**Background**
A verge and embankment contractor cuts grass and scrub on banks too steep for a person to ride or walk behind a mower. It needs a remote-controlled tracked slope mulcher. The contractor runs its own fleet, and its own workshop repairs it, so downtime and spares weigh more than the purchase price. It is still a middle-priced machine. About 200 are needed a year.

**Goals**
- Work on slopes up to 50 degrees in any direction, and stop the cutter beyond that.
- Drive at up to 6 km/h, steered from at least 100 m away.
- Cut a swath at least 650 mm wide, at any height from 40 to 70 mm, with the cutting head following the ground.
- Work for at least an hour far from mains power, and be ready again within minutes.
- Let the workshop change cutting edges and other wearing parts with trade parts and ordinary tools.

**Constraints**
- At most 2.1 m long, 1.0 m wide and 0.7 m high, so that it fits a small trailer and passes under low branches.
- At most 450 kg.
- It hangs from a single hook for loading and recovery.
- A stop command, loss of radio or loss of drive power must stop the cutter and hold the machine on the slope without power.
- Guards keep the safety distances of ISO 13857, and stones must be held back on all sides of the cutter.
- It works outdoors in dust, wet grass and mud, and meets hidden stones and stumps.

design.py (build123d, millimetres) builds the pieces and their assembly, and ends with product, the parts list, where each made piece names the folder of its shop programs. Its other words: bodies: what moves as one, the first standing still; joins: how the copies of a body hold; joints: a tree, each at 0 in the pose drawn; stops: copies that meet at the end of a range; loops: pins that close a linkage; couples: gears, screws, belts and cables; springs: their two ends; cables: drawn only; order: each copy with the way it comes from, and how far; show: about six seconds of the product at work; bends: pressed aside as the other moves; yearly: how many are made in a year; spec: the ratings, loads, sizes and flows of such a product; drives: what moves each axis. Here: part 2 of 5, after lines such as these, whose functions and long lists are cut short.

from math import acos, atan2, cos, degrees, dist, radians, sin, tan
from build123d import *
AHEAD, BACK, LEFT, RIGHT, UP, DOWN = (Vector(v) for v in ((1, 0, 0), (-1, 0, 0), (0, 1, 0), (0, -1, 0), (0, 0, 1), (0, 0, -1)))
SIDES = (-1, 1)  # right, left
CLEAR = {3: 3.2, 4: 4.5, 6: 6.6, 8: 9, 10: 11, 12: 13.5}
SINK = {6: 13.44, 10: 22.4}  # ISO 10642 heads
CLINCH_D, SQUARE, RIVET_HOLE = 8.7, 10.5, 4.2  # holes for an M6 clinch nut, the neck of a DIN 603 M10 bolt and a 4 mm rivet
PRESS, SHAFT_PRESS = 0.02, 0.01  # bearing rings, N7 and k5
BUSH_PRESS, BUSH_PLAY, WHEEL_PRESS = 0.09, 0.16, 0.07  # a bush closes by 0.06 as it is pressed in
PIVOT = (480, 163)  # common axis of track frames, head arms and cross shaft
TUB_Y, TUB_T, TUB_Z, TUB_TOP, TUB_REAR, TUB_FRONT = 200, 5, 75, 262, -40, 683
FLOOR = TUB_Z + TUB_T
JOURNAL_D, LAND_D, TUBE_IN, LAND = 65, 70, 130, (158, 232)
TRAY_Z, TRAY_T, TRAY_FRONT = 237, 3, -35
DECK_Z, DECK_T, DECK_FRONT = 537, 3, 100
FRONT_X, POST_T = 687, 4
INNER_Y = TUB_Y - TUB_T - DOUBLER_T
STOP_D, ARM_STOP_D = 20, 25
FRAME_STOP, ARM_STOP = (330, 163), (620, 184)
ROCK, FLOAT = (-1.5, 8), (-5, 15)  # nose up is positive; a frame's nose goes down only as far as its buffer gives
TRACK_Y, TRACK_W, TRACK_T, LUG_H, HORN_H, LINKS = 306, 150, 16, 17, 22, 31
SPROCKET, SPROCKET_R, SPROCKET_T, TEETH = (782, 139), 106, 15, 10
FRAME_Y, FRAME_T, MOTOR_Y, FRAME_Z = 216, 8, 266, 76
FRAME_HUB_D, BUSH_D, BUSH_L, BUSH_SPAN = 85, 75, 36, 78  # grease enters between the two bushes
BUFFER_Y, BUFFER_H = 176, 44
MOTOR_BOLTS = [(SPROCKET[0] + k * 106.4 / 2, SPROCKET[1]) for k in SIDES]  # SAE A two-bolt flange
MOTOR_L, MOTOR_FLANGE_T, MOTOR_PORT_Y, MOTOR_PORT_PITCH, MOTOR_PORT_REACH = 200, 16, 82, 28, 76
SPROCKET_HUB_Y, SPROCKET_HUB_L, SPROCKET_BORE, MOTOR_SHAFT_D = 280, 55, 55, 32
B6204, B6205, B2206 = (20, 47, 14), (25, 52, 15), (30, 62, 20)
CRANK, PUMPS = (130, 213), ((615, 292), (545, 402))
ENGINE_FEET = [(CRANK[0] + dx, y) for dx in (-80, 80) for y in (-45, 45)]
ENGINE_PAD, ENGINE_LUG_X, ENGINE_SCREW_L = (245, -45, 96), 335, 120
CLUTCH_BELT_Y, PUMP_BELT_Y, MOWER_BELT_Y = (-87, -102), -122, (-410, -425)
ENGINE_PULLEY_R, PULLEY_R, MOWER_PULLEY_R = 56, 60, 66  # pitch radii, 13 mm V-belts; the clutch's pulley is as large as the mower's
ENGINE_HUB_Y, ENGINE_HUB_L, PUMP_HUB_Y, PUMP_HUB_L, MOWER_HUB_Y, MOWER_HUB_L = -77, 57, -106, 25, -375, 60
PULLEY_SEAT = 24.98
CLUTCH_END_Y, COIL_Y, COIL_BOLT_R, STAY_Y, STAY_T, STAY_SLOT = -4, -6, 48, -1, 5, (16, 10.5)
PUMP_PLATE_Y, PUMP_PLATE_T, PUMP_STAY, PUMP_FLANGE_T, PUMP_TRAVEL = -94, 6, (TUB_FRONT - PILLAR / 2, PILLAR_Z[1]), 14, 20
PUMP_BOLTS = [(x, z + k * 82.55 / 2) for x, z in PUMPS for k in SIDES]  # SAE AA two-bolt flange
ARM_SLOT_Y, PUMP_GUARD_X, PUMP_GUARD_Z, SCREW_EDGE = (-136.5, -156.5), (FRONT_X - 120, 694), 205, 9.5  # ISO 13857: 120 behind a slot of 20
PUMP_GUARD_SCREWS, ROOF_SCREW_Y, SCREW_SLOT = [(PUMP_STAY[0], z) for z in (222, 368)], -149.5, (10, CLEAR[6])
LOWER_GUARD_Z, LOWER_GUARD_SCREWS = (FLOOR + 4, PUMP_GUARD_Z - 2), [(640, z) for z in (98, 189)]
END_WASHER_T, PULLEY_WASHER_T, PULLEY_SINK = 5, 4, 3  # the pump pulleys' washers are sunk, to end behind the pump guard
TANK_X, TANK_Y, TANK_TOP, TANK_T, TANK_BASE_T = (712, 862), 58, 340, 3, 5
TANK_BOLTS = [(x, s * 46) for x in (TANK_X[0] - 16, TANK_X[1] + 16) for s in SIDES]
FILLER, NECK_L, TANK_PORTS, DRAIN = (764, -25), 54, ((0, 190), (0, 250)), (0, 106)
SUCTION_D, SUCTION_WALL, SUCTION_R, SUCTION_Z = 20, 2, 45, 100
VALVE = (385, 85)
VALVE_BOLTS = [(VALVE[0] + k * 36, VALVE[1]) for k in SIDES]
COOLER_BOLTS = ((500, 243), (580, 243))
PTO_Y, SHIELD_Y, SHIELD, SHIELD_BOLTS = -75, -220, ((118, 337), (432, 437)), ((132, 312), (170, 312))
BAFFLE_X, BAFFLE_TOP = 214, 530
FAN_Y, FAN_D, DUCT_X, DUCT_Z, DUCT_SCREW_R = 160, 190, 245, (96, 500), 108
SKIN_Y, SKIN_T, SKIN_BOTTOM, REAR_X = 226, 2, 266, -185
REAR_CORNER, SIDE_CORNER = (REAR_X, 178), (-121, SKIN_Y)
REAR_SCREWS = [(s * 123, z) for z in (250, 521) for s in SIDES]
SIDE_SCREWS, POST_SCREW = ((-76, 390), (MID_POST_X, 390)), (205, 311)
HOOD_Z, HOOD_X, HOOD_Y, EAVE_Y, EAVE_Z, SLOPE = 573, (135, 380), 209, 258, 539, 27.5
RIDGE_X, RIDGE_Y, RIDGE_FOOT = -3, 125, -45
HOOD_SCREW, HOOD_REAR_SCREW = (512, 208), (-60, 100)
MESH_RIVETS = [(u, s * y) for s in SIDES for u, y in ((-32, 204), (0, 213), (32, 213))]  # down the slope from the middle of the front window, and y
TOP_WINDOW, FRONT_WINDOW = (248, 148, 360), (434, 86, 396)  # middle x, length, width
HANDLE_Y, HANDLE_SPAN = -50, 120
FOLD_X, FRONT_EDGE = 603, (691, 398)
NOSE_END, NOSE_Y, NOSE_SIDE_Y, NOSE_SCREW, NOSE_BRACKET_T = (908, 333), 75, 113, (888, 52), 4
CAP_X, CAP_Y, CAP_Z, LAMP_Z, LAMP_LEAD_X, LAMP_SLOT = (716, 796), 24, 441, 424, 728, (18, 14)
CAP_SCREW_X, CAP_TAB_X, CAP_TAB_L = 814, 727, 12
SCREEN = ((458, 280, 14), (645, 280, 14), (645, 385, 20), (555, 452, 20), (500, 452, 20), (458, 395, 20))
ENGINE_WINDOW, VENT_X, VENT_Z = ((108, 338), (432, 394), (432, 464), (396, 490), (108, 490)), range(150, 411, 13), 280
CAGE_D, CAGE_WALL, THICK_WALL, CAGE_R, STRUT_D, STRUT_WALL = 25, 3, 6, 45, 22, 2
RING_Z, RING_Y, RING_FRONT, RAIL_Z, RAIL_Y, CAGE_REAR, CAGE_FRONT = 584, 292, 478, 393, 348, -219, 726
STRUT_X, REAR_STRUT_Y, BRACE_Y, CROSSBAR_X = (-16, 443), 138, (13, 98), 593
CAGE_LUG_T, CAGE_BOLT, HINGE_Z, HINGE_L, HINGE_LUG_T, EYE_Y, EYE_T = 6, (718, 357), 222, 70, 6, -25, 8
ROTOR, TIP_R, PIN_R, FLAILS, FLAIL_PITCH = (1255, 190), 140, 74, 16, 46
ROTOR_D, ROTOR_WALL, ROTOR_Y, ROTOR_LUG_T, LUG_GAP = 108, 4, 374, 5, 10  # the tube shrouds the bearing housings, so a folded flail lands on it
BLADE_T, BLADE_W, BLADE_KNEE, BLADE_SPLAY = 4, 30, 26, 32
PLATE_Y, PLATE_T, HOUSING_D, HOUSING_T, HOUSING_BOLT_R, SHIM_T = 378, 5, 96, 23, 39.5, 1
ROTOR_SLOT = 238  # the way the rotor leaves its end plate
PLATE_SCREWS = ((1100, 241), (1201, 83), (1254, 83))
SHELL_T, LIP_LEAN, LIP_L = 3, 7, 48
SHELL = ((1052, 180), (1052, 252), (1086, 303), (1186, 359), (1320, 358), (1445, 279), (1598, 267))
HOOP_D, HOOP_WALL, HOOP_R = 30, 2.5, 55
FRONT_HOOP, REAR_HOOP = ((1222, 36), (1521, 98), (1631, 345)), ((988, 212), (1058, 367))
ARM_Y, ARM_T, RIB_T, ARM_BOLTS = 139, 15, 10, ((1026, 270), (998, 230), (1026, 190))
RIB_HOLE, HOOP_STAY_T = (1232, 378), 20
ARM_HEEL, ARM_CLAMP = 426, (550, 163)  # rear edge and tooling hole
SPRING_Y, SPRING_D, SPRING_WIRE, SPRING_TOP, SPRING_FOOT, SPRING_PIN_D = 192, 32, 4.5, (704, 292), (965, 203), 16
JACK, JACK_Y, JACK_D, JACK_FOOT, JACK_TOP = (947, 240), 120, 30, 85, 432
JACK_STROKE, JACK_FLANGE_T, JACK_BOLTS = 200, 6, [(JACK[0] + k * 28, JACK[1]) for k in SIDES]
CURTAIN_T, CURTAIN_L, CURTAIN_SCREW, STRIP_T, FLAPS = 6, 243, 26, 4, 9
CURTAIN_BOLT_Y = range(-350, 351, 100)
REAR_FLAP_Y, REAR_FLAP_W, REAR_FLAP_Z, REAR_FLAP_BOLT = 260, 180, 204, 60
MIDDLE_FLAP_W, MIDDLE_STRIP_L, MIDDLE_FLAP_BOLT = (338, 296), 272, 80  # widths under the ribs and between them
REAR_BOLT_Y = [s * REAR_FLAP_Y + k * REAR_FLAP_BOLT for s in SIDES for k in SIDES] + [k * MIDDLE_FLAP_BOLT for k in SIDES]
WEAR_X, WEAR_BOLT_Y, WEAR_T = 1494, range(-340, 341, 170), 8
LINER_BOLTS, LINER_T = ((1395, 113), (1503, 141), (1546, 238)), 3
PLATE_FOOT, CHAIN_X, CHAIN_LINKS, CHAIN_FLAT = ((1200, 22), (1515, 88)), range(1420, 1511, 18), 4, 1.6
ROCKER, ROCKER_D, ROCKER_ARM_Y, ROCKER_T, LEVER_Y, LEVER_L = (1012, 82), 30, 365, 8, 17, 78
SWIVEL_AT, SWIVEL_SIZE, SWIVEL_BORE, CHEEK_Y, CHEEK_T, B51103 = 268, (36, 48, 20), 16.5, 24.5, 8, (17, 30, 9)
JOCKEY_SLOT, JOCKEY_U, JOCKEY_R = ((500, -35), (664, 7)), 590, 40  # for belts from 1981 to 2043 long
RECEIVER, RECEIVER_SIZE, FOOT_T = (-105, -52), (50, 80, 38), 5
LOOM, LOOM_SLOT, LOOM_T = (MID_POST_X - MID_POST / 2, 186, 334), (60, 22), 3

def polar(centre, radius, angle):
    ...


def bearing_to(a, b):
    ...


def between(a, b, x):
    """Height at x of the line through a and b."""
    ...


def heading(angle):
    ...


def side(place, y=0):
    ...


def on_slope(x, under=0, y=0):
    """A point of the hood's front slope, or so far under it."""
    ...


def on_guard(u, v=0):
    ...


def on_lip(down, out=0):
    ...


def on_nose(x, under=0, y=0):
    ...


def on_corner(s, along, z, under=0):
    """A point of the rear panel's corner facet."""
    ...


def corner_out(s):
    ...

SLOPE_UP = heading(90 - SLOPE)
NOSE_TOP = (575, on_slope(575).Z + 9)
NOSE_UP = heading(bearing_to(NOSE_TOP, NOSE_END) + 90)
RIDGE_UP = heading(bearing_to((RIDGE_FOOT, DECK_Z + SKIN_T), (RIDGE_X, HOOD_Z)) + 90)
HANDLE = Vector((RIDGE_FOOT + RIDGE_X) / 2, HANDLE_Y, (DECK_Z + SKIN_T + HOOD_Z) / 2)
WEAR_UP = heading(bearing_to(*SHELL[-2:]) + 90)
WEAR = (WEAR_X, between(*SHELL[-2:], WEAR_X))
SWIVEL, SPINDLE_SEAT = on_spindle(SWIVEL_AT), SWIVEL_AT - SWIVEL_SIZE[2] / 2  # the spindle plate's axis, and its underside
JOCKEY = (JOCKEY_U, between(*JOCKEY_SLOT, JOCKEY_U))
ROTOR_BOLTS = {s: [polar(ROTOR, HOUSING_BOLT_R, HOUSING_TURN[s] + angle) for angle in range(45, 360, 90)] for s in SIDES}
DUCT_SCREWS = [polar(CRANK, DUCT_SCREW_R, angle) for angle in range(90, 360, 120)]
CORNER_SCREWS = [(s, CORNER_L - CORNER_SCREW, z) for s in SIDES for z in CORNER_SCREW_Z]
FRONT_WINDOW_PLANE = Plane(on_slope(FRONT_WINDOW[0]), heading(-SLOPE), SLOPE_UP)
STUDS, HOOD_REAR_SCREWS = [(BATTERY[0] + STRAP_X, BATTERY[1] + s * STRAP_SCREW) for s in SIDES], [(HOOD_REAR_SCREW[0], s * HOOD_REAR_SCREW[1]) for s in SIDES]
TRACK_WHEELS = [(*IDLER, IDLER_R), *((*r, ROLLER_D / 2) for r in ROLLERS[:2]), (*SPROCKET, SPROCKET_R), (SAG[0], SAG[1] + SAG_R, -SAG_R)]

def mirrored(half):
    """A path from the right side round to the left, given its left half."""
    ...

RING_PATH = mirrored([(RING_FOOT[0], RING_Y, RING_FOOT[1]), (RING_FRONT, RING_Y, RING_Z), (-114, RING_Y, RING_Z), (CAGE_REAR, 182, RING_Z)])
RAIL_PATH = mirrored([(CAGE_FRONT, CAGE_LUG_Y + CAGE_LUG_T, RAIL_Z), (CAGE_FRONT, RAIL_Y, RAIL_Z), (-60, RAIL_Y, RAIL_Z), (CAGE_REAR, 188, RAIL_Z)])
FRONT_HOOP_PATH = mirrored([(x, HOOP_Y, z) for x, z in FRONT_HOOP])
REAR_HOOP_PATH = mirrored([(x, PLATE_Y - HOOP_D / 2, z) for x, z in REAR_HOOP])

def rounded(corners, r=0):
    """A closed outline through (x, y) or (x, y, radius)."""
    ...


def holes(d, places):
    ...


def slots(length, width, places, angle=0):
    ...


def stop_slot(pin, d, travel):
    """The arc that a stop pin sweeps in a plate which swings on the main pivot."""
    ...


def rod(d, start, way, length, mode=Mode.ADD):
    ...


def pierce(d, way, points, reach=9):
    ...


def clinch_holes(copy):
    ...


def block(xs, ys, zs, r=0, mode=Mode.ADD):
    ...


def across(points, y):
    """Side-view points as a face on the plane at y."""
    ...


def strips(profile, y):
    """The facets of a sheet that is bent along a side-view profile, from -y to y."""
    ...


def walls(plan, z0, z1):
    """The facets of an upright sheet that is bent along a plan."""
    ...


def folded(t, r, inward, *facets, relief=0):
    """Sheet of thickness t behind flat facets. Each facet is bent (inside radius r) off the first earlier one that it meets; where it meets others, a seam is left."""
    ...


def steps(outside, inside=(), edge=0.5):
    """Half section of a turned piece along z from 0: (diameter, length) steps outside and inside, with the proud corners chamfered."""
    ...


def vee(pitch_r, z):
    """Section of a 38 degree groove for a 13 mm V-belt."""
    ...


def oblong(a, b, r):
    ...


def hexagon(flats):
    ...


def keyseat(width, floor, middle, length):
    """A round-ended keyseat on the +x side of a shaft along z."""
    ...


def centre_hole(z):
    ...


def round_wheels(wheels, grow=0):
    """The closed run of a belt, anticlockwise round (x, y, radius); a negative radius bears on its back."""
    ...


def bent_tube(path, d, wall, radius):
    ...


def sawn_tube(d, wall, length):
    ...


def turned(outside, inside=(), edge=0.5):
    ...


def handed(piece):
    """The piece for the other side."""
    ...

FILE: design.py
def make_sprocket_hub():
    collar = TRACK_Y - SPROCKET_T / 2 - SPROCKET_HUB_Y
    with BuildPart() as hub:
        revolve(steps([(62, collar), (SPROCKET_BORE, SPROCKET_HUB_L - collar)], [(MOTOR_SHAFT_D, SPROCKET_HUB_L)]), Axis.Z)
        block((0, 19.3), (-5, 5), (0, SPROCKET_HUB_L), mode=Mode.SUBTRACT)  # DIN 6885 key 10 x 8
    return hub.part


def make_end_washer():
    with BuildPart() as washer:
        with BuildSketch():
            Circle(22)
            holes(CLEAR[10], [(0, 0)])
        extrude(amount=END_WASHER_T)
    return washer.part


def make_pulley_washer():
    with BuildPart() as washer:
        with BuildSketch():
            Circle(12)
        extrude(amount=PULLEY_WASHER_T)
        with Locations((0, 0, PULLEY_WASHER_T)):
            CounterSinkHole(CLEAR[6] / 2, SINK[6] / 2, counter_sink_angle=90)
    return washer.part


def make_track():
    """Rubber track on steel cords: two rows of tread blocks, two of guide horns, and a window for each tooth."""
    cord = round_wheels(TRACK_WHEELS, TRACK_T / 2)
    first = cord.param_at_point((SPROCKET[0] + SPROCKET_R + TRACK_T / 2, SPROCKET[1], 0))
    stations = [[Plane(cord @ u, cord % u, UP).location for u in ((first + (k + half) / LINKS) % 1 for k in range(LINKS))] for half in (0, 0.5)]
    t = TRACK_T / 2
    tread = [Solid.make_loft([Wire.make_polygon([(x * w, y, s * z) for x, z in ((-1, 9), (1, 9), (0.75, reach), (-0.75, reach))]) for w, y, reach in ((23, 4 - t, TRACK_W / 2 - 1), (14, -t - LUG_H, TRACK_W / 2 - 9))], True) for s in SIDES]
    horns = [Solid.make_loft([Wire.make_polygon([(x * w, y, s * z) for x, z in ((-1, a), (1, a), (1, b), (-1, b))]) for w, y, a, b in ((16, t - 2, 12, 29), (6, t + HORN_H, 16, 25))], True) for s in SIDES]
    with BuildPart() as track:
        extrude(Face(round_wheels(TRACK_WHEELS, TRACK_T), [round_wheels(TRACK_WHEELS)]), TRACK_W / 2, both=True)
        add([place * lug for place in stations[1] for lug in tread + horns])
        add([place * Pos(-15, -20, -9) * Solid.make_box(30, 40, 18) for place in stations[0]], mode=Mode.SUBTRACT)
        split(bisect_by=Plane.ZX)  # the blocks on the ground are pressed flat
    return track.part


def make_buffer():
    with BuildPart() as buffer:
        Cone(18, 23, BUFFER_H, align=(Align.CENTER, Align.CENTER, Align.MIN))
        rod(8, (0, 0, 0), DOWN, 10)
    return buffer.part


def make_motor():
    """Orbital motor, 160 cc, with a disc brake that springs apply and oil pressure frees; its flange face is z = 0 and the shaft points along z."""
    ports = MOTOR_PORT_Y - MOTOR_Y
    with BuildPart() as motor:
        with BuildSketch():
            add(rounded([(-67, -14, 10), (0, -54, 44), (67, -14, 10), (67, 14, 10), (0, 54, 44), (-67, 14, 10)]))
            holes(CLEAR[12], [(x - SPROCKET[0], 0) for x, _ in MOTOR_BOLTS])
        extrude(amount=-MOTOR_FLANGE_T)
        rod(82.55, (0, 0, 0), UP, 6)
        for d, start, end in ((76, 0, 60), (84, 60, 135), (92, 135, MOTOR_L)):  # bearing housing, gear set, brake
            rod(d, (0, 0, -start), DOWN, end - start)
        block((-50, 0), (-43, 43), (-MOTOR_L, 2 * ports + MOTOR_L), 4)
        for k, flats, d in ((-1, 27, 16), (0, 19, 12), (1, 27, 16)):  # hose adaptors: G1/2 for the loop, G1/4 for the brake between them
            extrude(Plane((-50, k * MOTOR_PORT_PITCH, ports), UP, BACK) * hexagon(flats), 12)
            rod(d, (-50, k * MOTOR_PORT_PITCH, ports), BACK, MOTOR_PORT_REACH - 50)
        rod(40.1, (0, 0, 6), DOWN, 36, Mode.SUBTRACT)
    return motor.part


def keyed_shaft(rows, width, floor, key, tap):
    """A unit's shaft along z with a keyseat near its tapped end."""
    length = sum(step for _, step in rows)
    with BuildPart() as shaft:
        revolve(steps(rows), Axis.Z)
        keyseat(width, floor, length - 4 - key / 2, key)
        rod(tap, (0, 0, length), DOWN, 2.4 * tap, Mode.SUBTRACT)
    return shaft.part


def make_motor_shaft():
    return keyed_shaft([(40, 30 + SPROCKET_HUB_Y - MOTOR_Y), (MOTOR_SHAFT_D, SPROCKET_HUB_L - 1)], 10, 11, 45, 10)


# ---------------------------------------------------------------- engine, belts and hydraulics
CYLINDER = heading(30)


def make_engine():
    """Crankcase, finned cylinder, rocker cover and starter, about the crankshaft's axis."""
    base = FLOOR - CRANK[1]
    with BuildPart() as engine:
        extrude(across(rounded([(-105, base), (105, base), (125, -40, 30), (90, 110, 30), (-80, 120, 40), (-125, 0, 40)]), 70), 70 - PTO_Y, dir=RIGHT)
        barrel = Plane((0, 0, 0), LEFT, CYLINDER)
        extrude(barrel.offset(90) * oblong(100, 100, 20), 215)
        for fin in range(140, 270, 14):
            extrude(barrel.offset(fin) * oblong(136, 130, 16), 4)
        rod(62, (-118, -50, 75), LEFT, 120)
        for x in (-60, 40):  # tank feet
            block((x - 10, x + 10), (-60, 60), (100, 172))
        rod(36, (200, -55, 160), UP, 73)  # exhaust stub
        block((100, ENGINE_PAD[0] - CRANK[0]), (ENGINE_PAD[1] - 15, ENGINE_PAD[1] + 15), (base, base + 30))  # foot
        rod(35.1, (0, PTO_Y, 0), LEFT, 60, Mode.SUBTRACT)
        for p in SHIELD_BOLTS:
            rod(8, side(p, PTO_Y) - side(CRANK), LEFT, 18, Mode.SUBTRACT)
        for x, y in ENGINE_FEET:
            rod(10, (x - CRANK[0], y, base), UP, 26, Mode.SUBTRACT)
    return engine.part


def make_fan_cowl():
    """Cowl over flywheel fan and charging coil, with the fan's grass screen and the air cleaner."""
    with BuildPart() as cowl:
        extrude(across(rounded([(-128, -126, 110), (130, -126, 100), (270, 90, 20), (215, 190, 20), (60, 128, 40), (-128, 128, 110)]), 70), FAN_Y - 70, dir=LEFT)
        rod(FAN_D, (0, FAN_Y, 0), LEFT, 6)
        block((130, 290), (72, 186), (150, 280), 18)
        for angle in range(0, 360, 20):
            rod(14, heading(angle) * 72 + LEFT * (FAN_Y + 6), RIGHT, 6, Mode.SUBTRACT)
        for p in DUCT_SCREWS:
            rod(6, side(p, FAN_Y) - side(CRANK), RIGHT, 12, Mode.SUBTRACT)
    return cowl.part


def make_fan_duct():
    """Leads outside air from the left window down to the fan, and shuts out the warm air of cylinder and cooler"""
    (z0, z1), out, low = DUCT_Z, SKIN_Y - SKIN_T - 2, INNER_Y - 2
    wall = [side(p, FAN_Y) for p in ((45, z0), (DUCT_X, z0), (DUCT_X, z1), (120, z1), (70, 450), (70, 325), (15, 265), (15, 150))]
    front = [(DUCT_X, y, z) for y, z in ((FAN_Y, z0), (low, z0), (low, SKIN_BOTTOM), (out, SKIN_BOTTOM), (out, z1), (FAN_Y, z1))]
    with BuildPart() as duct:
        add(folded(SKIN_T, 2, LEFT, wall, front, [(x, y, z1) for x, y in ((120, FAN_Y), (DUCT_X, FAN_Y), (DUCT_X, out), (120, out))], relief=1.5))
        pierce(FAN_D + 2, LEFT, [side(CRANK, FAN_Y)])
        pierce(CLEAR[6], LEFT, [side(p, FAN_Y) for p in DUCT_SCREWS])
        with BuildSketch(Plane((DUCT_X, *LOOM[1:]), UP, BACK)):
            SlotOverall(*LOOM_SLOT)
        extrude(amount=SKIN_T, mode=Mode.SUBTRACT)
    return duct.part


def make_fuel_tank():
    with BuildPart() as tank:
        block((-135, 65), (-160, 125), (172, 298), 22)  # 6.5 l
        rod(62, (-60, 45, 298), UP, 24)  # the cap, off the middle toward the corner farthest from the silencer
    return tank.part


def make_silencer():
    with BuildPart() as silencer:
        block((100, 265), (-205, -15), (233, 319), 12)
        rod(42, (178, -185, 255), RIGHT, 34)
        rod(34, (178, -219, 255), LEFT, 40, Mode.SUBTRACT)
        for x, z in [(x, z) for x in (124, 206, 230) for z in (251, 264, 277, 290)]:  # slots of the heat shield
            block((x, x + 20), (-205, -202), (z - 3, z + 3), mode=Mode.SUBTRACT)
    return silencer.part


def make_belt_shield():
    """Keeps fingers, and the silencer's heat, off the belts behind the right window."""
    (x0, _), (x1, _) = SHIELD
    with BuildPart() as shield:
        add(folded(SKIN_T, 2, DOWN, [side(p, y) for p, y in zip((*SHIELD, *SHIELD[::-1]), (PTO_Y, PTO_Y, SHIELD_Y, SHIELD_Y))],
                   [side(p, PTO_Y) for p in (*SHIELD, (x1, 421), (184, 300), (x0, 300))], [side(p, SHIELD_Y) for p in (*SHIELD, (x1, 386), (180, 338), (x0, 321))]))
        pierce(CLEAR[8], LEFT, [side(p, PTO_Y) for p in SHIELD_BOLTS])
    return shield.part


def make_pump_guard():
    """Keeps fingers off the pump belt where the right head arm leaves the body. It draws out forward when the front cover is off"""
    (x0, x1), (z0, z1) = PUMP_GUARD_X, (PUMP_GUARD_Z, PUMP_STAY[1] - SKIN_T)
    cheek, plate, eave, heel = ARM_SLOT_Y[0], PUMP_PLATE_Y - PUMP_PLATE_T, ROOF_SCREW_Y - SCREW_EDGE, PUMP_GUARD_SCREWS[0][0] - SCREW_EDGE
    shelf = lambda y, z: [(x0, cheek, z), (FRONT_X, cheek, z), (FRONT_X, y, z), (x0, y, z)]
    with BuildPart() as guard:
        add(folded(SKIN_T, 2, LEFT, *walls([(x0, cheek), (x1, cheek), (x1, plate)], z0, z1), *walls([(x1, plate), (heel, plate)], z0 + 4, z1 - 4), shelf(plate - 1, z0), shelf(eave, z1)))
        clinch_holes("Pump guard-1")
    return guard.part


def make_lower_guard():
    """Closes the front below the pump guard, up to the head arm's slot. It goes in before the track motors"""
    plate, heel = PUMP_PLATE_Y - PUMP_PLATE_T, LOWER_GUARD_SCREWS[0][0] - SCREW_EDGE
    with BuildPart() as guard:
        add(folded(SKIN_T, 2, BACK, *walls([(FRONT_X, ARM_SLOT_Y[0]), (FRONT_X, plate), (heel, plate)], *LOWER_GUARD_Z)))
        clinch_holes("Lower guard-1")
    return guard.part


def make_heat_baffle():
    """Stands on the belt shield between fuel tank and silencer, with air on both sides."""
    foot = [(x, between(*SHIELD, x)) for x in (BAFFLE_X, BAFFLE_X - 24)]
    outer, inner = SHIELD_Y + 6, PTO_Y - 6
    wall = [(BAFFLE_X, y, z) for y, z in ((outer, foot[0][1]), (inner, foot[0][1]), (15, 400), (15, BAFFLE_TOP), (outer, BAFFLE_TOP))]
    with BuildPart() as baffle:
        add(folded(SKIN_T, 2, BACK, wall, [side(p, y) for p, y in zip((*foot, *foot[::-1]), (outer, outer, inner, inner))]))
    return baffle.part


def make_crankshaft():
    return keyed_shaft([(35, -15 - ENGINE_HUB_Y), (25.4, ENGINE_HUB_L - 1)], 6.35, 9.1, 40, 10)  # 1 inch shaft, 1/4 inch key


def pulley(pitch_r, outside, bore, grooves, key, key_top):
    length = sum(step for _, step in outside)
    with BuildPart() as wheel:
        revolve(steps(outside, [(bore, length)]), Axis.Z)
        for z in grooves:
            revolve(vee(pitch_r, z), Axis.Z, mode=Mode.SUBTRACT)
        block((0, key_top), (-key / 2, key / 2), (0, length), mode=Mode.SUBTRACT)
    return wheel.part


def make_engine_pulley():
    return pulley(ENGINE_PULLEY_R, [(2 * ENGINE_PULLEY_R + 6, ENGINE_HUB_L)], 25.4, [ENGINE_HUB_Y - y for y in (*CLUTCH_BELT_Y, PUMP_BELT_Y)], 6.35, 15.7)


def make_pump_pulley():
    with BuildPart() as wheel:
        add(pulley(PULLEY_R, [(32, 6), (2 * PULLEY_R + 6, PUMP_HUB_L - 6)], 15, [PUMP_HUB_Y - PUMP_BELT_Y], 5, 9.8))
        rod(25, (0, 0, PUMP_HUB_L), DOWN, PULLEY_SINK, Mode.SUBTRACT)  # seat of the end washer
    return wheel.part


def make_mower_pulley():
    return pulley(MOWER_PULLEY_R, [(38, 25), (2 * MOWER_PULLEY_R + 6, MOWER_HUB_L - 25)], 25, [MOWER_HUB_Y - y for y in MOWER_BELT_Y], 8, 15.8)


def v_belt(wheels):
    run, flank = round_wheels(wheels), 8 * tan(radians(19))
    with BuildPart() as belt:
        with BuildSketch(Plane(run @ 0, UP, run % 0)):
            add(rounded([(-6.5, 3), (6.5, 3), (6.5 - flank, -5), (flank - 6.5, -5)]))
        sweep(path=run)
    return belt.part


def make_clutch_belt():
    return v_belt([(*CRANK, ENGINE_PULLEY_R), (*PIVOT, MOWER_PULLEY_R)])


def make_pump_belt():
    return v_belt([(*CRANK, ENGINE_PULLEY_R), *((*p, PULLEY_R) for p in PUMPS)])


def make_mower_belt():
    return v_belt([(*PIVOT, MOWER_PULLEY_R), (*on_guard(*JOCKEY), -JOCKEY_R - 3), (*ROTOR, MOWER_PULLEY_R)])


def make_cross_shaft():
    seat, clutch_end, pulley_end = (B6205[0] + SHAFT_PRESS, B6205[2]), TUBE_IN + CLUTCH_END_Y - 1, MOWER_HUB_L - 1
    rows = [(PULLEY_SEAT, clutch_end), seat, (30, -MOWER_HUB_Y - TUBE_IN - 2 * B6205[2]), seat, (PULLEY_SEAT, pulley_end)]
    length = sum(step for _, step in rows)
    with BuildPart() as shaft:
        revolve(steps(rows), Axis.Z)
        for z in (50, length - 30):
            keyseat(8, 8.5, z, 32)
        rod(10, (0, 0, 0), UP, 24, Mode.SUBTRACT)
        rod(10, (0, 0, length), DOWN, 24, Mode.SUBTRACT)
    return shaft.part


def make_clutch():
    """Hub with brake disc and clutch rotor, and the driven armature and pulley, engaged; z = 0 is its inner end."""
    length, face = TUBE_IN + CLUTCH_END_Y, CLUTCH_END_Y - ENGINE_HUB_Y
    with BuildPart() as clutch:
        revolve(steps([(46, 1.9), (40, 50.2), (46, face - 72.1), (132, 17), (60, 3), (2 * MOWER_PULLEY_R + 6, 35), (33, length - face - 35)], [(25, length)]), Axis.Z)
        for y in CLUTCH_BELT_Y:
            revolve(vee(MOWER_PULLEY_R, CLUTCH_END_Y - y), Axis.Z, mode=Mode.SUBTRACT)
        block((0, 15.8), (-4, 4), (0, length), mode=Mode.SUBTRACT)
    return clutch.part


def make_clutch_coil():
    """Housing of the spring-applied brake, which grips the hub and so the rotor, and of the clutch's field coil."""
    with BuildPart() as coil:
        revolve(steps([(124, 26), (132, 24)], [(40.1, 50)]), Axis.Z)
        rod(8, (0, -COIL_BOLT_R, 0), UP, 16, Mode.SUBTRACT)
    return coil.part


def make_pump():
    """Variable piston pump with charge pump and proportional control; its flange face is z = 0."""
    with BuildPart() as pump:
        with BuildSketch():
            add(rounded([(-14, -53, 8), (14, -53, 8), (42, 0, 30), (14, 53, 8), (-14, 53, 8), (-42, 0, 30)]))
            holes(10.3, [(0, z - PUMPS[0][1]) for _, z in PUMP_BOLTS[:2]])
        extrude(amount=-PUMP_FLANGE_T)
        rod(50.8, (0, 0, 0), UP, 5)
        block((-45, 45), (-28, 28), (-60, -12), 6)
        block((-48, 48), (-46, 46), (-135, -48), 12)
        rod(56, (0, 0, -135), DOWN, 45)
        rod(20.1, (0, 0, 5), DOWN, 25, Mode.SUBTRACT)
    return pump.part


def make_pump_shaft():
    return keyed_shaft([(20, 20 + PUMP_PLATE_Y - PUMP_HUB_Y), (15, PUMP_HUB_L - PULLEY_SINK - 1)], 5, 4.5, 16, 6)


def make_brake_valve():
    """Sends charge pressure to both brakes while its coil is fed, and otherwise vents them."""
    with BuildPart() as valve:
        with BuildSketch():
            RectangleRounded(96, 26, 5)
            holes(CLEAR[8], [(x - VALVE[0], 0) for x, _ in VALVE_BOLTS])
        extrude(amount=FOOT_T)
        block((-22, 22), (-36, 36), (0, 38), 2)
        rod(34, (0, 0, 38), UP, 48)
    return valve.part


def make_tank_base():
    with BuildPart() as base:
        with BuildSketch():
            add(rounded([(x, y) for x, y in ((TANK_X[0] - 30, -TANK_Y - 4), (TANK_X[1] + 30, -TANK_Y - 4), (TANK_X[1] + 30, TANK_Y + 4), (TANK_X[0] - 30, TANK_Y + 4))], 6))
            holes(CLEAR[8], TANK_BOLTS)
        extrude(amount=TANK_BASE_T)
    return base.part


TANK_FOOT = FLOOR + TANK_BASE_T


def make_tank_lid():
    """Right wall and lid, from one blank."""
    x0, x1, y = TANK_X[0] + TANK_T, TANK_X[1] - TANK_T, TANK_Y - TANK_T
    top = ((x0, -TANK_Y), (x1, -TANK_Y), (x1, y - 2), (x1 - 2, y), (x0 + 2, y), (x0, y - 2))
    with BuildPart() as lid:
        add(folded(TANK_T, 3, LEFT, *walls(top[:2], TANK_FOOT, TANK_TOP), [(*p, TANK_TOP) for p in top]))
        pierce(30.3, UP, [(*FILLER, TANK_TOP)])
    return lid.part


def make_tank_wrap():
    with BuildPart() as wrap:
        add(folded(TANK_T, 3, AHEAD, *walls([(TANK_X[0], -TANK_Y), (TANK_X[0], TANK_Y), (TANK_X[1], TANK_Y), (TANK_X[1], -TANK_Y)], TANK_FOOT, TANK_TOP)))
        pierce(22.3, BACK, [*((TANK_X[0], *p) for p in TANK_PORTS), (TANK_X[1], *DRAIN)])
    return wrap.part


def make_filler_neck():
    return turned([(30, TANK_T), (36, NECK_L)], [(24, NECK_L + TANK_T)])


SUCTION_PATH = [(x, TANK_PORTS[0][0], z) for x, z in ((TANK_X[0] + TANK_T, TANK_PORTS[0][1]), (sum(TANK_X) / 2, TANK_PORTS[0][1]), (sum(TANK_X) / 2, SUCTION_Z))]


def make_suction_pipe():
    """Draws from the middle of the tank's floor, which stays under oil at 50 degrees in any direction."""
    return bent_tube(SUCTION_PATH, SUCTION_D, SUCTION_WALL, SUCTION_R)


def make_tank_port():
    return turned([(22, TANK_T), (28, 15)], [(16, 15 + TANK_T)])  # M16 x 1.5 port, ISO 9974


def make_nose_bracket():
    under = [(p.X, p.Z) for p in (on_nose(TANK_X[1], SKIN_T), on_nose(NOSE_END[0] - 4, SKIN_T))]
    with BuildPart() as bracket:
        add(folded(NOSE_BRACKET_T, 4, AHEAD, *strips([(TANK_X[1], TANK_TOP - 35), (TANK_X[1], between(*under, TANK_X[1])), under[1]], NOSE_SCREW[1] + 14)))
        clinch_holes("Nose bracket-1")
    return bracket.part


def make_breather():
    with BuildPart() as cap:
        revolve(steps([(24, 14), (38, 22)], edge=1.5), Axis.Z)
        rod(4, (0, 0, 0), DOWN, 125)  # dipstick
    return cap.part


def make_drain_plug():
    return turned([(16, 12), (22, 5)])


def make_filter():
    """Suction filter: nipple, head and spin-on can, hanging on the tank's port."""
    with BuildPart() as unit:
        rod(16, (0, 0, 0), DOWN, 12)
        block((-20, 18), (-22, 22), (0, 46), 3)
        rod(64, (-18, 0, 26), BACK, 70)
        rod(11, (0, 0, -12), UP, 30, Mode.SUBTRACT)
        block((-10, 6), (-15, 15), (14, 30), mode=Mode.SUBTRACT)
        for s in SIDES:  # one outlet for each charge pump
            rod(8, (-4, s * 10, 20), UP, 26, Mode.SUBTRACT)
    return unit.part


def make_return_union():
    """Elbow, with its hose end upward."""
    with BuildPart() as union:
        rod(16, (0, 0, 0), DOWN, 12)
        block((-11, 11), (-11, 11), (0, 24), 2)
        rod(16, (0, 0, 13), AHEAD, 24)
        rod(10, (0, 0, -12), UP, 29, Mode.SUBTRACT)
        rod(9, (0, 0, 13), AHEAD, 24, Mode.SUBTRACT)
    return union.part


def make_cooler():
    """Oil cooler with its fan, behind the left screen."""
    y = TUB_Y - TUB_T
    with BuildPart() as cooler:
        block((475, 605), (INNER_Y - 4, INNER_Y), (230, 285))
        block((465, 615), (y - 34, y + 16), (275, 420), 4)
        rod(125, (540, y - 34, 347), RIGHT, 42)
        for z in range(289, 410, 8):
            block((480, 600), (y + 10, y + 16), (z, z + 4), mode=Mode.SUBTRACT)
        pierce(CLEAR[8], LEFT, [side(p, INNER_Y) for p in COOLER_BOLTS])
    return cooler.part


# ---------------------------------------------------------------- covers
def make_left_side_panel():
    slope = [on_slope(x, under, SKIN_Y) for x, under in ((FOLD_X, 4.5), (FOLD_X - 3, 4.5), (FOLD_X - 3, 11), (FOLD_X - 6, 11), (FOLD_X - 6, 4), (484, 4), (484, 11), (481, 11), (481, 4.5), (446, 4.5))]
    front, top = FRONT_X + SKIN_T, FRONT_EDGE[1] - 4
    rim = ((SIDE_CORNER[0] + 2, DECK_Z - 2), (SIDE_CORNER[0] + 2, 315), (-10, 315), (30, SKIN_BOTTOM), (front, SKIN_BOTTOM), (front, top))
    with BuildPart() as panel:
        add(folded(SKIN_T, 2, RIGHT, slope + [side(p, SKIN_Y) for p in rim], [*slope[4:6], slope[5] + RIGHT * 32, slope[4] + RIGHT * 32], *walls([(front, SKIN_Y), (front, SKIN_Y - 32)], SKIN_BOTTOM, top)))
        with BuildSketch(Plane.XZ.offset(-SKIN_Y)):
            add(rounded(ENGINE_WINDOW, 8))
            for x in VENT_X:
                top = between(*ENGINE_WINDOW[:2], x) - 16
                with Locations((x, (VENT_Z + top) / 2)):
                    SlotOverall(top - VENT_Z, 5, rotation=90)
            add(rounded(SCREEN))
        extrude(amount=SKIN_T, mode=Mode.SUBTRACT)
        pierce(CLEAR[6], LEFT, [side(p, SKIN_Y) for p in SIDE_SCREWS])
        pierce(CLEAR[6], AHEAD, [(front, *POST_SCREW)])
        clinch_holes("Left side panel-1")
    return panel.part


def make_right_side_panel():
    return handed(make_left_side_panel())


def make_side_screen():
    with BuildPart() as screen:
        with BuildSketch():
            add(rounded(SCREEN))
            offset(amount=6)
        extrude(amount=1)
    return screen.part


def make_rear_panel():
    plan = [p[:2] for p in mirrored([(*SIDE_CORNER, 0), (*REAR_CORNER, 0)])]
    with BuildPart() as panel:
        add(folded(SKIN_T, 2, AHEAD, *walls(plan, TRAY_Z - TRAY_T, DECK_Z - 2)))
        pierce(CLEAR[6], BACK, [(REAR_X, *p) for p in REAR_SCREWS])
        for p in CORNER_SCREWS:
            pierce(CLEAR[6], corner_out(p[0]), [on_corner(*p)])
    return panel.part


HOOD_STEP = HOOD_X[0] - (HOOD_Z - EAVE_Z) / tan(radians(30))


def window(size, grow=0):
    _, a, b = size
    half = [(-a / 2 - grow, b / 2 - 34 + grow), (-a / 4, b / 2 + grow), (a / 2 + grow, b / 2 + grow)]
    return rounded([(x, -y) for x, y in half] + half[::-1], 12)


def make_top_hood():
    eave = on_slope(HOOD_X[1] + (HOOD_Z - EAVE_Z) / tan(radians(SLOPE)), 0, EAVE_Y)
    rear, front, step = (HOOD_X[0], HOOD_Y, HOOD_Z), (HOOD_X[1], HOOD_Y, HOOD_Z), (HOOD_STEP, EAVE_Y, EAVE_Z)
    with BuildPart() as hood:
        add(folded(SKIN_T, 2, DOWN, mirrored([rear, front]), mirrored([front, eave, on_slope(534, 0, SKIN_Y + 2)]), mirrored([rear, step]),
                   *([(x, s * y, z) for x, y, z in (rear, front, eave, step)] for s in SIDES)))
        extrude(Plane.XY.offset(HOOD_Z) * Pos(TOP_WINDOW[0], 0) * window(TOP_WINDOW), -SKIN_T, mode=Mode.SUBTRACT)
        extrude(FRONT_WINDOW_PLANE * window(FRONT_WINDOW), -SKIN_T, mode=Mode.SUBTRACT)
        pierce(RIVET_HOLE, SLOPE_UP, [FRONT_WINDOW_PLANE.from_local_coords(p) for p in MESH_RIVETS])
        pierce(CLEAR[6], SLOPE_UP, [on_slope(HOOD_SCREW[0], 0, s * HOOD_SCREW[1]) for s in SIDES])
    return hood.part


def make_top_mesh():
    with BuildPart() as mesh:
        extrude(window(TOP_WINDOW, 8), 1)
    return mesh.part


def make_front_mesh():
    half = [(-51, 186), (-38, 212), (-14, 221), (51, 221)]
    with BuildPart() as mesh:
        with BuildSketch():
            add(rounded([(u, -y) for u, y in half] + half[::-1], 8))
            holes(RIVET_HOLE, MESH_RIVETS)
        extrude(amount=1)
    return mesh.part


def make_hood_ridge():
    foot_y, foot_z = RIDGE_Y + 25, DECK_Z + SKIN_T
    rear, front, toe, heel = (RIDGE_X, RIDGE_Y, HOOD_Z), (HOOD_X[0] - 3.6, RIDGE_Y, HOOD_Z), (HOOD_STEP - 3.6, foot_y, foot_z), (RIDGE_FOOT, foot_y, foot_z)
    with BuildPart() as ridge:
        add(folded(SKIN_T, 2, DOWN, mirrored([rear, front]), mirrored([rear, heel]), *([(x, s * y, z) for x, y, z in (rear, front, toe, heel)] for s in SIDES),
                   mirrored([(RIDGE_FOOT, RIDGE_Y - 8, foot_z), (HOOD_REAR_SCREW[0] - 12, RIDGE_Y - 8, foot_z)])))
        pierce(CLEAR[6], UP, [(*p, foot_z) for p in HOOD_REAR_SCREWS], 4)
        pierce(CLEAR[6], RIDGE_UP, [HANDLE + LEFT * s * HANDLE_SPAN / 2 for s in SIDES], 4)
    return ridge.part


def make_handle():
    half = HANDLE_SPAN / 2
    with BuildPart() as handle:
        with BuildSketch(Plane.YZ):
            add(rounded([(-half - 12, 0), (half + 12, 0), (half - 8, 44, 12), (8 - half, 44, 12)]))
            add(rounded([(11 - half, -1), (half - 11, -1), (half - 18, 33, 6), (18 - half, 33, 6)]), mode=Mode.SUBTRACT)
        extrude(amount=11, both=True)
        pierce(6, UP, [(0, s * half, 3) for s in SIDES])
    return handle.part


FRONT_PROFILE = [(p.X, p.Z) for p in (on_slope(494, SKIN_T), on_slope(FOLD_X, SKIN_T))] + [FRONT_EDGE]


def make_front_panel():
    with BuildPart() as panel:
        add(folded(SKIN_T, 2, DOWN, *strips(FRONT_PROFILE, SKIN_Y)))
        pierce(CLEAR[6], SLOPE_UP, [on_slope(HOOD_SCREW[0], 0, s * HOOD_SCREW[1]) for s in SIDES])
    return panel.part


def make_nose():
    """Covers the oil tank; its chamfers follow the front panel."""
    seat = [side(p) for p in ((NOSE_TOP[0], between(*FRONT_PROFILE[:2], NOSE_TOP[0])), *FRONT_PROFILE[1:])]
    drops = [(side(NOSE_TOP) - p).dot(NOSE_UP) - 1.8 for p in seat]
    edge = [p + NOSE_UP * 1.8 + LEFT * (NOSE_Y + (NOSE_SIDE_Y - NOSE_Y) * drop / drops[-1]) for p, drop in zip(seat, drops)]
    top = [side(NOSE_TOP, NOSE_Y), side(NOSE_END, NOSE_Y)]
    low = on_nose(NOSE_END[0], drops[-1], NOSE_SIDE_Y)
    start = edge[-1] + (low - edge[-1]).normalized() * 8
    skirt = [start, low, Vector(low.X - 30, NOSE_SIDE_Y, 235), Vector(start.X, NOSE_SIDE_Y, 235)]
    with BuildPart() as nose:
        add(folded(SKIN_T, 2, DOWN, mirrored(top), *([(x, s * y, z) for x, y, z in facet] for facet in ([*top[::-1], *edge, low], skirt) for s in SIDES)))
        pierce(CLEAR[6], NOSE_UP, [on_nose(NOSE_SCREW[0], 0, s * NOSE_SCREW[1]) for s in SIDES])
        with BuildSketch(Plane(on_nose(LAMP_LEAD_X, 0, FILLER[1]), LEFT, NOSE_UP)):
            SlotOverall(*LAMP_SLOT)
        extrude(amount=-SKIN_T, mode=Mode.SUBTRACT)
        with BuildSketch(Plane(on_nose(CAP_TAB_X, 0, FILLER[1]), LEFT, NOSE_UP)):  # for the filler cowl's tabs
            with GridLocations(2 * CAP_Y - SKIN_T, 0, 2, 1):
                Rectangle(SKIN_T + 1, CAP_TAB_L + 1)
        extrude(amount=-SKIN_T, mode=Mode.SUBTRACT)
        clinch_holes("Nose-1")
        extrude(Plane(on_nose(FILLER[0] - 1, 0, FILLER[1]), heading(bearing_to(NOSE_TOP, NOSE_END)), NOSE_UP) * oblong(48, 42, 8), -SKIN_T, mode=Mode.SUBTRACT)
    return nose.part


def make_filler_cowl():
    """Carries the front lamp over the oil filler. It stands in two slots of the nose, and lifts off when its hand screw is undone."""
    (x0, x1), along = CAP_X, heading(bearing_to(NOSE_TOP, NOSE_END))
    tab = [on_nose(CAP_TAB_X, under) + along * k * CAP_TAB_L / 2 for k, under in ((1, 0), (1, 6), (-1, 6), (-1, 0))]
    foot = [(p.X, p.Z) for p in (on_nose(x, -SKIN_T) for x in (x1, CAP_SCREW_X + 12))]
    flank = [side((x0, CAP_Z)), side((x1, CAP_Z)), on_nose(x1), *tab, on_nose(x0)]
    with BuildPart() as cowl:
        add(folded(SKIN_T, 2, DOWN, *strips(((x0, CAP_Z), (x1, CAP_Z), (x1, between(*foot, x1)), foot[1]), CAP_Y), *([p + LEFT * s * CAP_Y for p in flank] for s in SIDES)))
        pierce(CLEAR[6], AHEAD, [(x1, 0, LAMP_Z)])
        pierce(CLEAR[6], NOSE_UP, [on_nose(CAP_SCREW_X)], 4)
    return cowl.part


# ---------------------------------------------------------------- cage
def make_cage_ring():
    with BuildPart() as ring:
        add(bent_tube(RING_PATH, CAGE_D, CAGE_WALL, CAGE_R))
        rod(CAGE_D, (CAGE_FRONT, -RAIL_Y, RAIL_Z), LEFT, 2 * RAIL_Y, Mode.SUBTRACT)
    return ring.part


def make_cage_rail():
    return bent_tube(RAIL_PATH, CAGE_D, CAGE_WALL, CAGE_R)


def notched(d, wall, span, short, way=AHEAD):
    """A tube between two cage tubes whose axes are span apart along z."""
    with BuildPart() as tube:
        with Locations((0, 0, short)):
            add(sawn_tube(d, wall, span - 2 * short))
        pierce(CAGE_D, way, [(0, 0, 0), (0, 0, span)], 30)
    return tube.part

SIDE_STRUT, BRACE = Vector(0, RING_Y - RAIL_Y, RING_Z - RAIL_Z), Vector(0, BRACE_Y[1] - BRACE_Y[0], RAIL_Z - HINGE_Z)
BRACE_NOTCH = Vector(0, BRACE.Z, BRACE.Y).normalized()


def make_side_strut():
    return notched(STRUT_D, STRUT_WALL, SIDE_STRUT.length, 7)


def make_rear_strut():
    return notched(STRUT_D, STRUT_WALL, RING_Z - RAIL_Z, 7)


def make_brace():
    return notched(20, STRUT_WALL, BRACE.length, 9, BRACE_NOTCH)


def make_crossbar():
    return notched(CAGE_D, THICK_WALL, 2 * RING_Y, 5)


def make_hinge_sleeve():
    return sawn_tube(CAGE_D, THICK_WALL, HINGE_L)


def make_cage_lug():
    with BuildPart() as lug:
        with BuildSketch():
            add(rounded([(CAGE_BOLT[0] - 18, CAGE_BOLT[1] - 16), (CAGE_BOLT[0] + 16, CAGE_BOLT[1] - 16), (CAGE_FRONT + 21, RAIL_Z + 18), (CAGE_FRONT - 17, RAIL_Z + 18)], 14))
            holes(CLEAR[10], [CAGE_BOLT])
        extrude(amount=CAGE_LUG_T)
    return lug.part


def make_lifting_eye():
    with BuildPart() as eye:
        with BuildSketch():
            add(rounded([(-82, 0, 1), (82, 0, 1), (82, 12, 6), (0, 64, 36), (-82, 12, 6)]))
            add(rounded([(-26, 8, 3), (26, 8, 3), (26, 38, 25), (-26, 38, 25)]), mode=Mode.SUBTRACT)
        extrude(amount=EYE_T)
    return eye.part


# ---------------------------------------------------------------- flail head
def make_head_arm():
    """It arches over the track motor, which rises 13 degrees against it, and passes under the front panel when the head is up"""
    with BuildPart() as arm:
        with BuildSketch():
            add(rounded([(ARM_HEEL, 108, 45), (660, 106, 30), (748, 257, 45), (815, 257, 60), (950, 176, 60), (1042, 172, 8), (1042, 288, 8), (750, 303, 50), (640, 226, 60), (ARM_HEEL, 216, 45)]))
            holes(BUSH_D, [PIVOT])
            holes(12, ARM_BOLTS)
            holes(SPRING_PIN_D + 0.3, [SPRING_FOOT])
            holes(10, JACK_BOLTS)
            holes(10.2, [ARM_CLAMP])
            add(stop_slot(ARM_STOP, ARM_STOP_D, FLOAT), mode=Mode.SUBTRACT)
        extrude(amount=ARM_T)
        rod(6, (*PIVOT, ARM_T / 2), BACK, PIVOT[0] - ARM_HEEL, Mode.SUBTRACT)  # grease nipple
    return arm.part


def make_arm_bush():
    with BuildPart() as bush:
        revolve(steps([(BUSH_D + BUSH_PRESS, ARM_T), (85, LAND[0] - ARM_Y - ARM_T)], [(JOURNAL_D + BUSH_PLAY, LAND[0] - ARM_Y)]), Axis.Z)
        rod(4, (0, 0, ARM_T / 2), AHEAD, BUSH_D, Mode.SUBTRACT)  # grease way
    return bush.part


SPRING_L = dist(SPRING_TOP, SPRING_FOOT) - SPRING_PIN_D


def make_relief_spring():
    return sawn_tube(SPRING_D, SPRING_WIRE, SPRING_L)


JACK_L, JACK_GUIDE = JACK_TOP - JACK_FOOT, 60


def make_jack():
    """Post of the service jack, from the underside of its foot. Its hexagon screws the leg down to the ground, so the chassis carries none of the raised head."""
    flange, middle = ARM_Y - JACK_Y, JACK[1] - JACK_FOOT
    with BuildPart() as post:
        rod(JACK_D, (0, 0, 15), UP, JACK_L - 27)
        extrude(Plane.XY.offset(JACK_L - 12) * hexagon(24), 12)
        block((-40, 40), (flange - JACK_FLANGE_T, flange), (middle - 25, middle + 25))
        pierce(CLEAR[10], LEFT, [(x - JACK[0], flange, middle) for x, _ in JACK_BOLTS])
        rod(24.2, (0, 0, 15), UP, 10, Mode.SUBTRACT)
        rod(26, (0, 0, 25), UP, JACK_STROKE + JACK_GUIDE, Mode.SUBTRACT)
    return post.part


def make_jack_leg():
    return turned([(44, 10), (24, 15 + JACK_STROKE), (25.8, JACK_GUIDE)], edge=0.8)


def make_head_shell():
    with BuildPart() as shell:
        add(folded(SHELL_T, 3, AHEAD, *strips([*SHELL, on_lip(LIP_L)], PLATE_Y)))
        pierce(CLEAR[8], heading(-LIP_LEAN), [side(on_lip(CURTAIN_SCREW), y) for y in CURTAIN_BOLT_Y])
        pierce(CLEAR[8], WEAR_UP, [side(WEAR, y) for y in WEAR_BOLT_Y])
        pierce(CLEAR[8], AHEAD, [(SHELL[0][0], y, REAR_FLAP_Z) for y in REAR_BOLT_Y])
    return shell.part


def end_plate(s):
    """Outline and holes that both end plates share."""
    with BuildSketch() as plate:
        add(rounded([(992, 62, 10), (1022, 26, 10), *((*p, 20) for p in PLATE_FOOT), (1548, 124, 20), (1604, 272, 3), (1446, 285, 6), (1322, 364, 6), (1184, 365, 6),
                     (1082, 308, 6), (1052, 264, 6), (1000, 258, 6), (976, 204, 6), (994, 168, 10)]))
        holes(CLEAR[8], ROTOR_BOLTS[s] + list(LINER_BOLTS))
        holes(12.5, [ROCKER])
    return plate.sketch


def make_right_end_plate():
    with BuildPart() as plate:
        with BuildSketch():
            add(end_plate(-1))
            holes(42, [ROTOR])
            slots(240, 28, [polar(ROTOR, 110, ROTOR_SLOT)], ROTOR_SLOT)
        extrude(amount=PLATE_T)
    return plate.part


def make_left_end_plate():
    with BuildPart() as plate:
        with BuildSketch():
            add(end_plate(1))
            holes(6, [ROTOR])  # grease nipple
            holes(8, PLATE_SCREWS)
        extrude(amount=PLATE_T)
    return plate.part


def make_rib():
    toe = ROTOR[0]
    with BuildPart() as rib:
        with BuildSketch():
            add(rounded([*SHELL[:4], (toe, between(*SHELL[3:5], toe)), (1246, 398, 20), (1183, 390, 20), (1060, 318, 30), (1004, 290, 16), (976, 230, 20), (1000, 170, 10), (1044, 170, 3)]))
            holes(CLEAR[12], ARM_BOLTS)
            holes(10, [RIB_HOLE])
        extrude(amount=RIB_T)
    return rib.part


def make_front_hoop():
    return bent_tube(FRONT_HOOP_PATH, HOOP_D, HOOP_WALL, HOOP_R)


def make_rear_hoop():
    return bent_tube(REAR_HOOP_PATH, HOOP_D, HOOP_WALL, HOOP_R)


def make_hoop_cap():
    with BuildPart() as cap:
        with BuildSketch():
            Circle(HOOP_D / 2 - 1)
        extrude(amount=SHELL_T)
    return cap.part


def make_hoop_stay():
    x, z = REAR_HOOP[1][0], REAR_HOOP[1][1] - HOOP_D / 2
    with BuildPart() as stay:
        with BuildSketch():
            add(rounded([(x - 12, z), (1074, between(*SHELL[1:3], 1074)), SHELL[2], (1108, between(*SHELL[2:4], 1108)), (x + 16, z)]))
        extrude(amount=HOOP_STAY_T)
    return stay.part


def make_spindle_plate():
    """Swivels between two cheeks, so that the spindle follows its nut and is only pulled, never bent."""
    a, b, t = SWIVEL_SIZE
    with BuildPart() as plate:
        with BuildSketch():
            RectangleRounded(a, b, 4)
            holes(SWIVEL_BORE, [(0, 0)])
        extrude(amount=t)
        pierce(8, LEFT, [(0, 0, t / 2)], b)
    return plate.part


def make_spindle_cheek():
    reach = dist(SWIVEL, REAR_HOOP[1])
    with BuildPart() as cheek:
        with BuildSketch():
            add(rounded([(-14, -13, 12), (reach, -13), (reach, 13), (-14, 13, 12)]))
            holes(10.2, [(0, 0)])
            holes(HOOP_D, [(reach, 0)])
        extrude(amount=CHEEK_T)
    return cheek.part


def make_wear_bar():
    with BuildPart() as bar:
        with BuildSketch():
            RectangleRounded(40, 2 * PLATE_Y - 24, 2)
            holes(8, [(0, y) for y in WEAR_BOLT_Y])
        extrude(amount=WEAR_T)
    return bar.part


def make_liner():
    with BuildPart() as liner:
        with BuildSketch():
            add(rounded([(1378, 97), (1508, 112), (1542, 145), (1578, 254), (1425, 262), (1408, 160), (1384, 124)], 5))
            holes(CLEAR[8], LINER_BOLTS)
        extrude(amount=LINER_T)
    return liner.part


def make_curtain():
    """Slit into flaps below the clamp strip; x runs down from its top edge."""
    width = 2 * PLATE_Y - 2
    with BuildPart() as curtain:
        with BuildSketch():
            add(rounded([(4, -width / 2), (4 + CURTAIN_L, -width / 2), (4 + CURTAIN_L, width / 2), (4, width / 2)]))
            holes(CLEAR[8], [(CURTAIN_SCREW, y) for y in CURTAIN_BOLT_Y])
            slots(2 * (CURTAIN_L - 44), 2, [(4 + CURTAIN_L, width * (k / FLAPS - 0.5)) for k in range(1, FLAPS)])
        extrude(amount=CURTAIN_T)
    return curtain.part


def strip(length, places, t):
    with BuildPart() as bar:
        with BuildSketch():
            RectangleRounded(32, length, 2)
            holes(CLEAR[8], [(0, y) for y in places])
        extrude(amount=t)
    return bar.part


def make_curtain_strip():
    return strip(2 * PLATE_Y - 4, CURTAIN_BOLT_Y, STRIP_T)


def make_flap_strip():
    return strip(REAR_FLAP_W, (-REAR_FLAP_BOLT, REAR_FLAP_BOLT), STRIP_T)


def make_rear_flap():
    with BuildPart() as flap:
        with BuildSketch():
            with Locations((-38, 0)):
                Rectangle(108, REAR_FLAP_W)
            holes(CLEAR[8], [(0, k * REAR_FLAP_BOLT) for k in SIDES])
        extrude(amount=CURTAIN_T)
    return flap.part


def make_middle_strip():
    return strip(MIDDLE_STRIP_L, (-MIDDLE_FLAP_BOLT, MIDDLE_FLAP_BOLT), STRIP_T)


def make_middle_flap():
    """Hangs between the ribs, and widens under them to meet the outer flaps."""
    low, high = (w / 2 for w in MIDDLE_FLAP_W)
    half = [(-92, low), (-38, low), (-38, high), (16, high)]
    with BuildPart() as flap:
        with BuildSketch():
            add(rounded([(x, -y) for x, y in half] + half[::-1]))
            holes(CLEAR[8], [(0, k * MIDDLE_FLAP_BOLT) for k in SIDES])
        extrude(amount=CURTAIN_T)
    return flap.part


def make_chain():
    """Short-link chain of 4 mm wire, hanging from z = 0; the top link is dressed flat for its weld."""
    path = Plane.XZ * round_wheels([(0, -5, 5), (0, 5, 5)])
    with BuildPart() as link:
        with BuildSketch(Plane(path @ 0, z_dir=path % 0)):
            Circle(2)
        sweep(path=path)
    with BuildPart() as strand:
        add([Pos(0, 0, -12 - 16.6 * k) * Rot(0, 0, 90 * k) * link.part for k in range(CHAIN_LINKS)])
        for s in SIDES:
            block((-8, 8), sorted((s * CHAIN_FLAT, s * 3)), (-16, 1), mode=Mode.SUBTRACT)
    return strand.part


def make_rotor_tube():
    return sawn_tube(ROTOR_D, ROTOR_WALL, 2 * ROTOR_Y)


STUB, RELIEF_L = [(ROTOR_D - 2 * ROTOR_WALL - 0.1, 16), (38, 4), (B2206[0] + SHAFT_PRESS, B2206[2])], 2.5
STUB_Y = PLATE_Y - HOUSING_T - STUB[0][1] - STUB[1][1]


def relieved(d, length):
    """A ground journal, with an undercut at its shoulder."""
    return [(d - 0.6, RELIEF_L), (d, length - RELIEF_L)]


def make_drive_stub():
    return keyed_shaft([*STUB[:2], *relieved(*STUB[2]), *relieved(PULLEY_SEAT, MOWER_HUB_L - 1)], 8, 8.5, 32, 10)


def make_plain_stub():
    rows = [STUB[0], (STUB[1][0], STUB[1][1] - SHIM_T), *relieved(*STUB[2])]
    with BuildPart() as stub:
        revolve(steps(rows), Axis.Z)
        centre_hole(sum(step for _, step in rows))
    return stub.part


def make_rotor_lug():
    with BuildPart() as lug:
        with BuildSketch():
            add(rounded([(44, -22), (PIN_R + 15, -13, 12), (PIN_R + 15, 13, 12), (44, 22)]))
            Circle(ROTOR_D / 2, mode=Mode.SUBTRACT)
            holes(10.4, [(PIN_R, 0)])
        extrude(amount=ROTOR_LUG_T)
    return lug.part


BLADE_L, BEVEL, BEVEL_LAND, BEVEL_START = (TIP_R - PIN_R - BLADE_KNEE) / cos(radians(BLADE_SPLAY)), 35, 0.5, 10


def make_blade():
    """Half of a Y flail, reversible: the cutting leg lies along x from the knee, ground on both edges."""
    eye, w = heading(180 - BLADE_SPLAY), BLADE_W / 2
    end = eye * (BLADE_KNEE + w)
    with BuildPart() as blade:
        add(folded(BLADE_T, 8, UP, *strips(((BLADE_L, 0), (0, 0), (end.X, end.Z)), w)))
        fillet([e for e in blade.edges() if abs(e.length - BLADE_T) < 0.01 and e.center().dot(eye) > end.length - 0.1], w - 1)
        pierce(15.5, heading(90 - BLADE_SPLAY), [eye * BLADE_KNEE])
        for s in SIDES:
            extrude(Plane.YZ.offset(BEVEL_START) * rounded([(s * w, BEVEL_LAND), (s * w, BLADE_T), (s * (w - (BLADE_T - BEVEL_LAND) / tan(radians(BEVEL))), BLADE_T)]), BLADE_L, dir=AHEAD, mode=Mode.SUBTRACT)
    return blade.part


def make_flail_bush():
    return turned([(15, LUG_GAP)], [(10.2, LUG_GAP)], 0.3)


def make_bearing_housing():
    with BuildPart() as housing:
        revolve(steps([(HOUSING_D, HOUSING_T)], [(52, HOUSING_T - B2206[2]), (B2206[1] - PRESS, B2206[2])]), Axis.Z)
        with PolarLocations(HOUSING_BOLT_R, 4, 45):
            Hole(8 / 2)
    return housing.part


def make_rocker_rod():
    with BuildPart() as bar:
        rod(20, (0, 0, 0), UP, 2 * PLATE_Y)
        rod(12, (0, 0, 0), UP, 26, Mode.SUBTRACT)
        rod(12, (0, 0, 2 * PLATE_Y), DOWN, 26, Mode.SUBTRACT)
    return bar.part
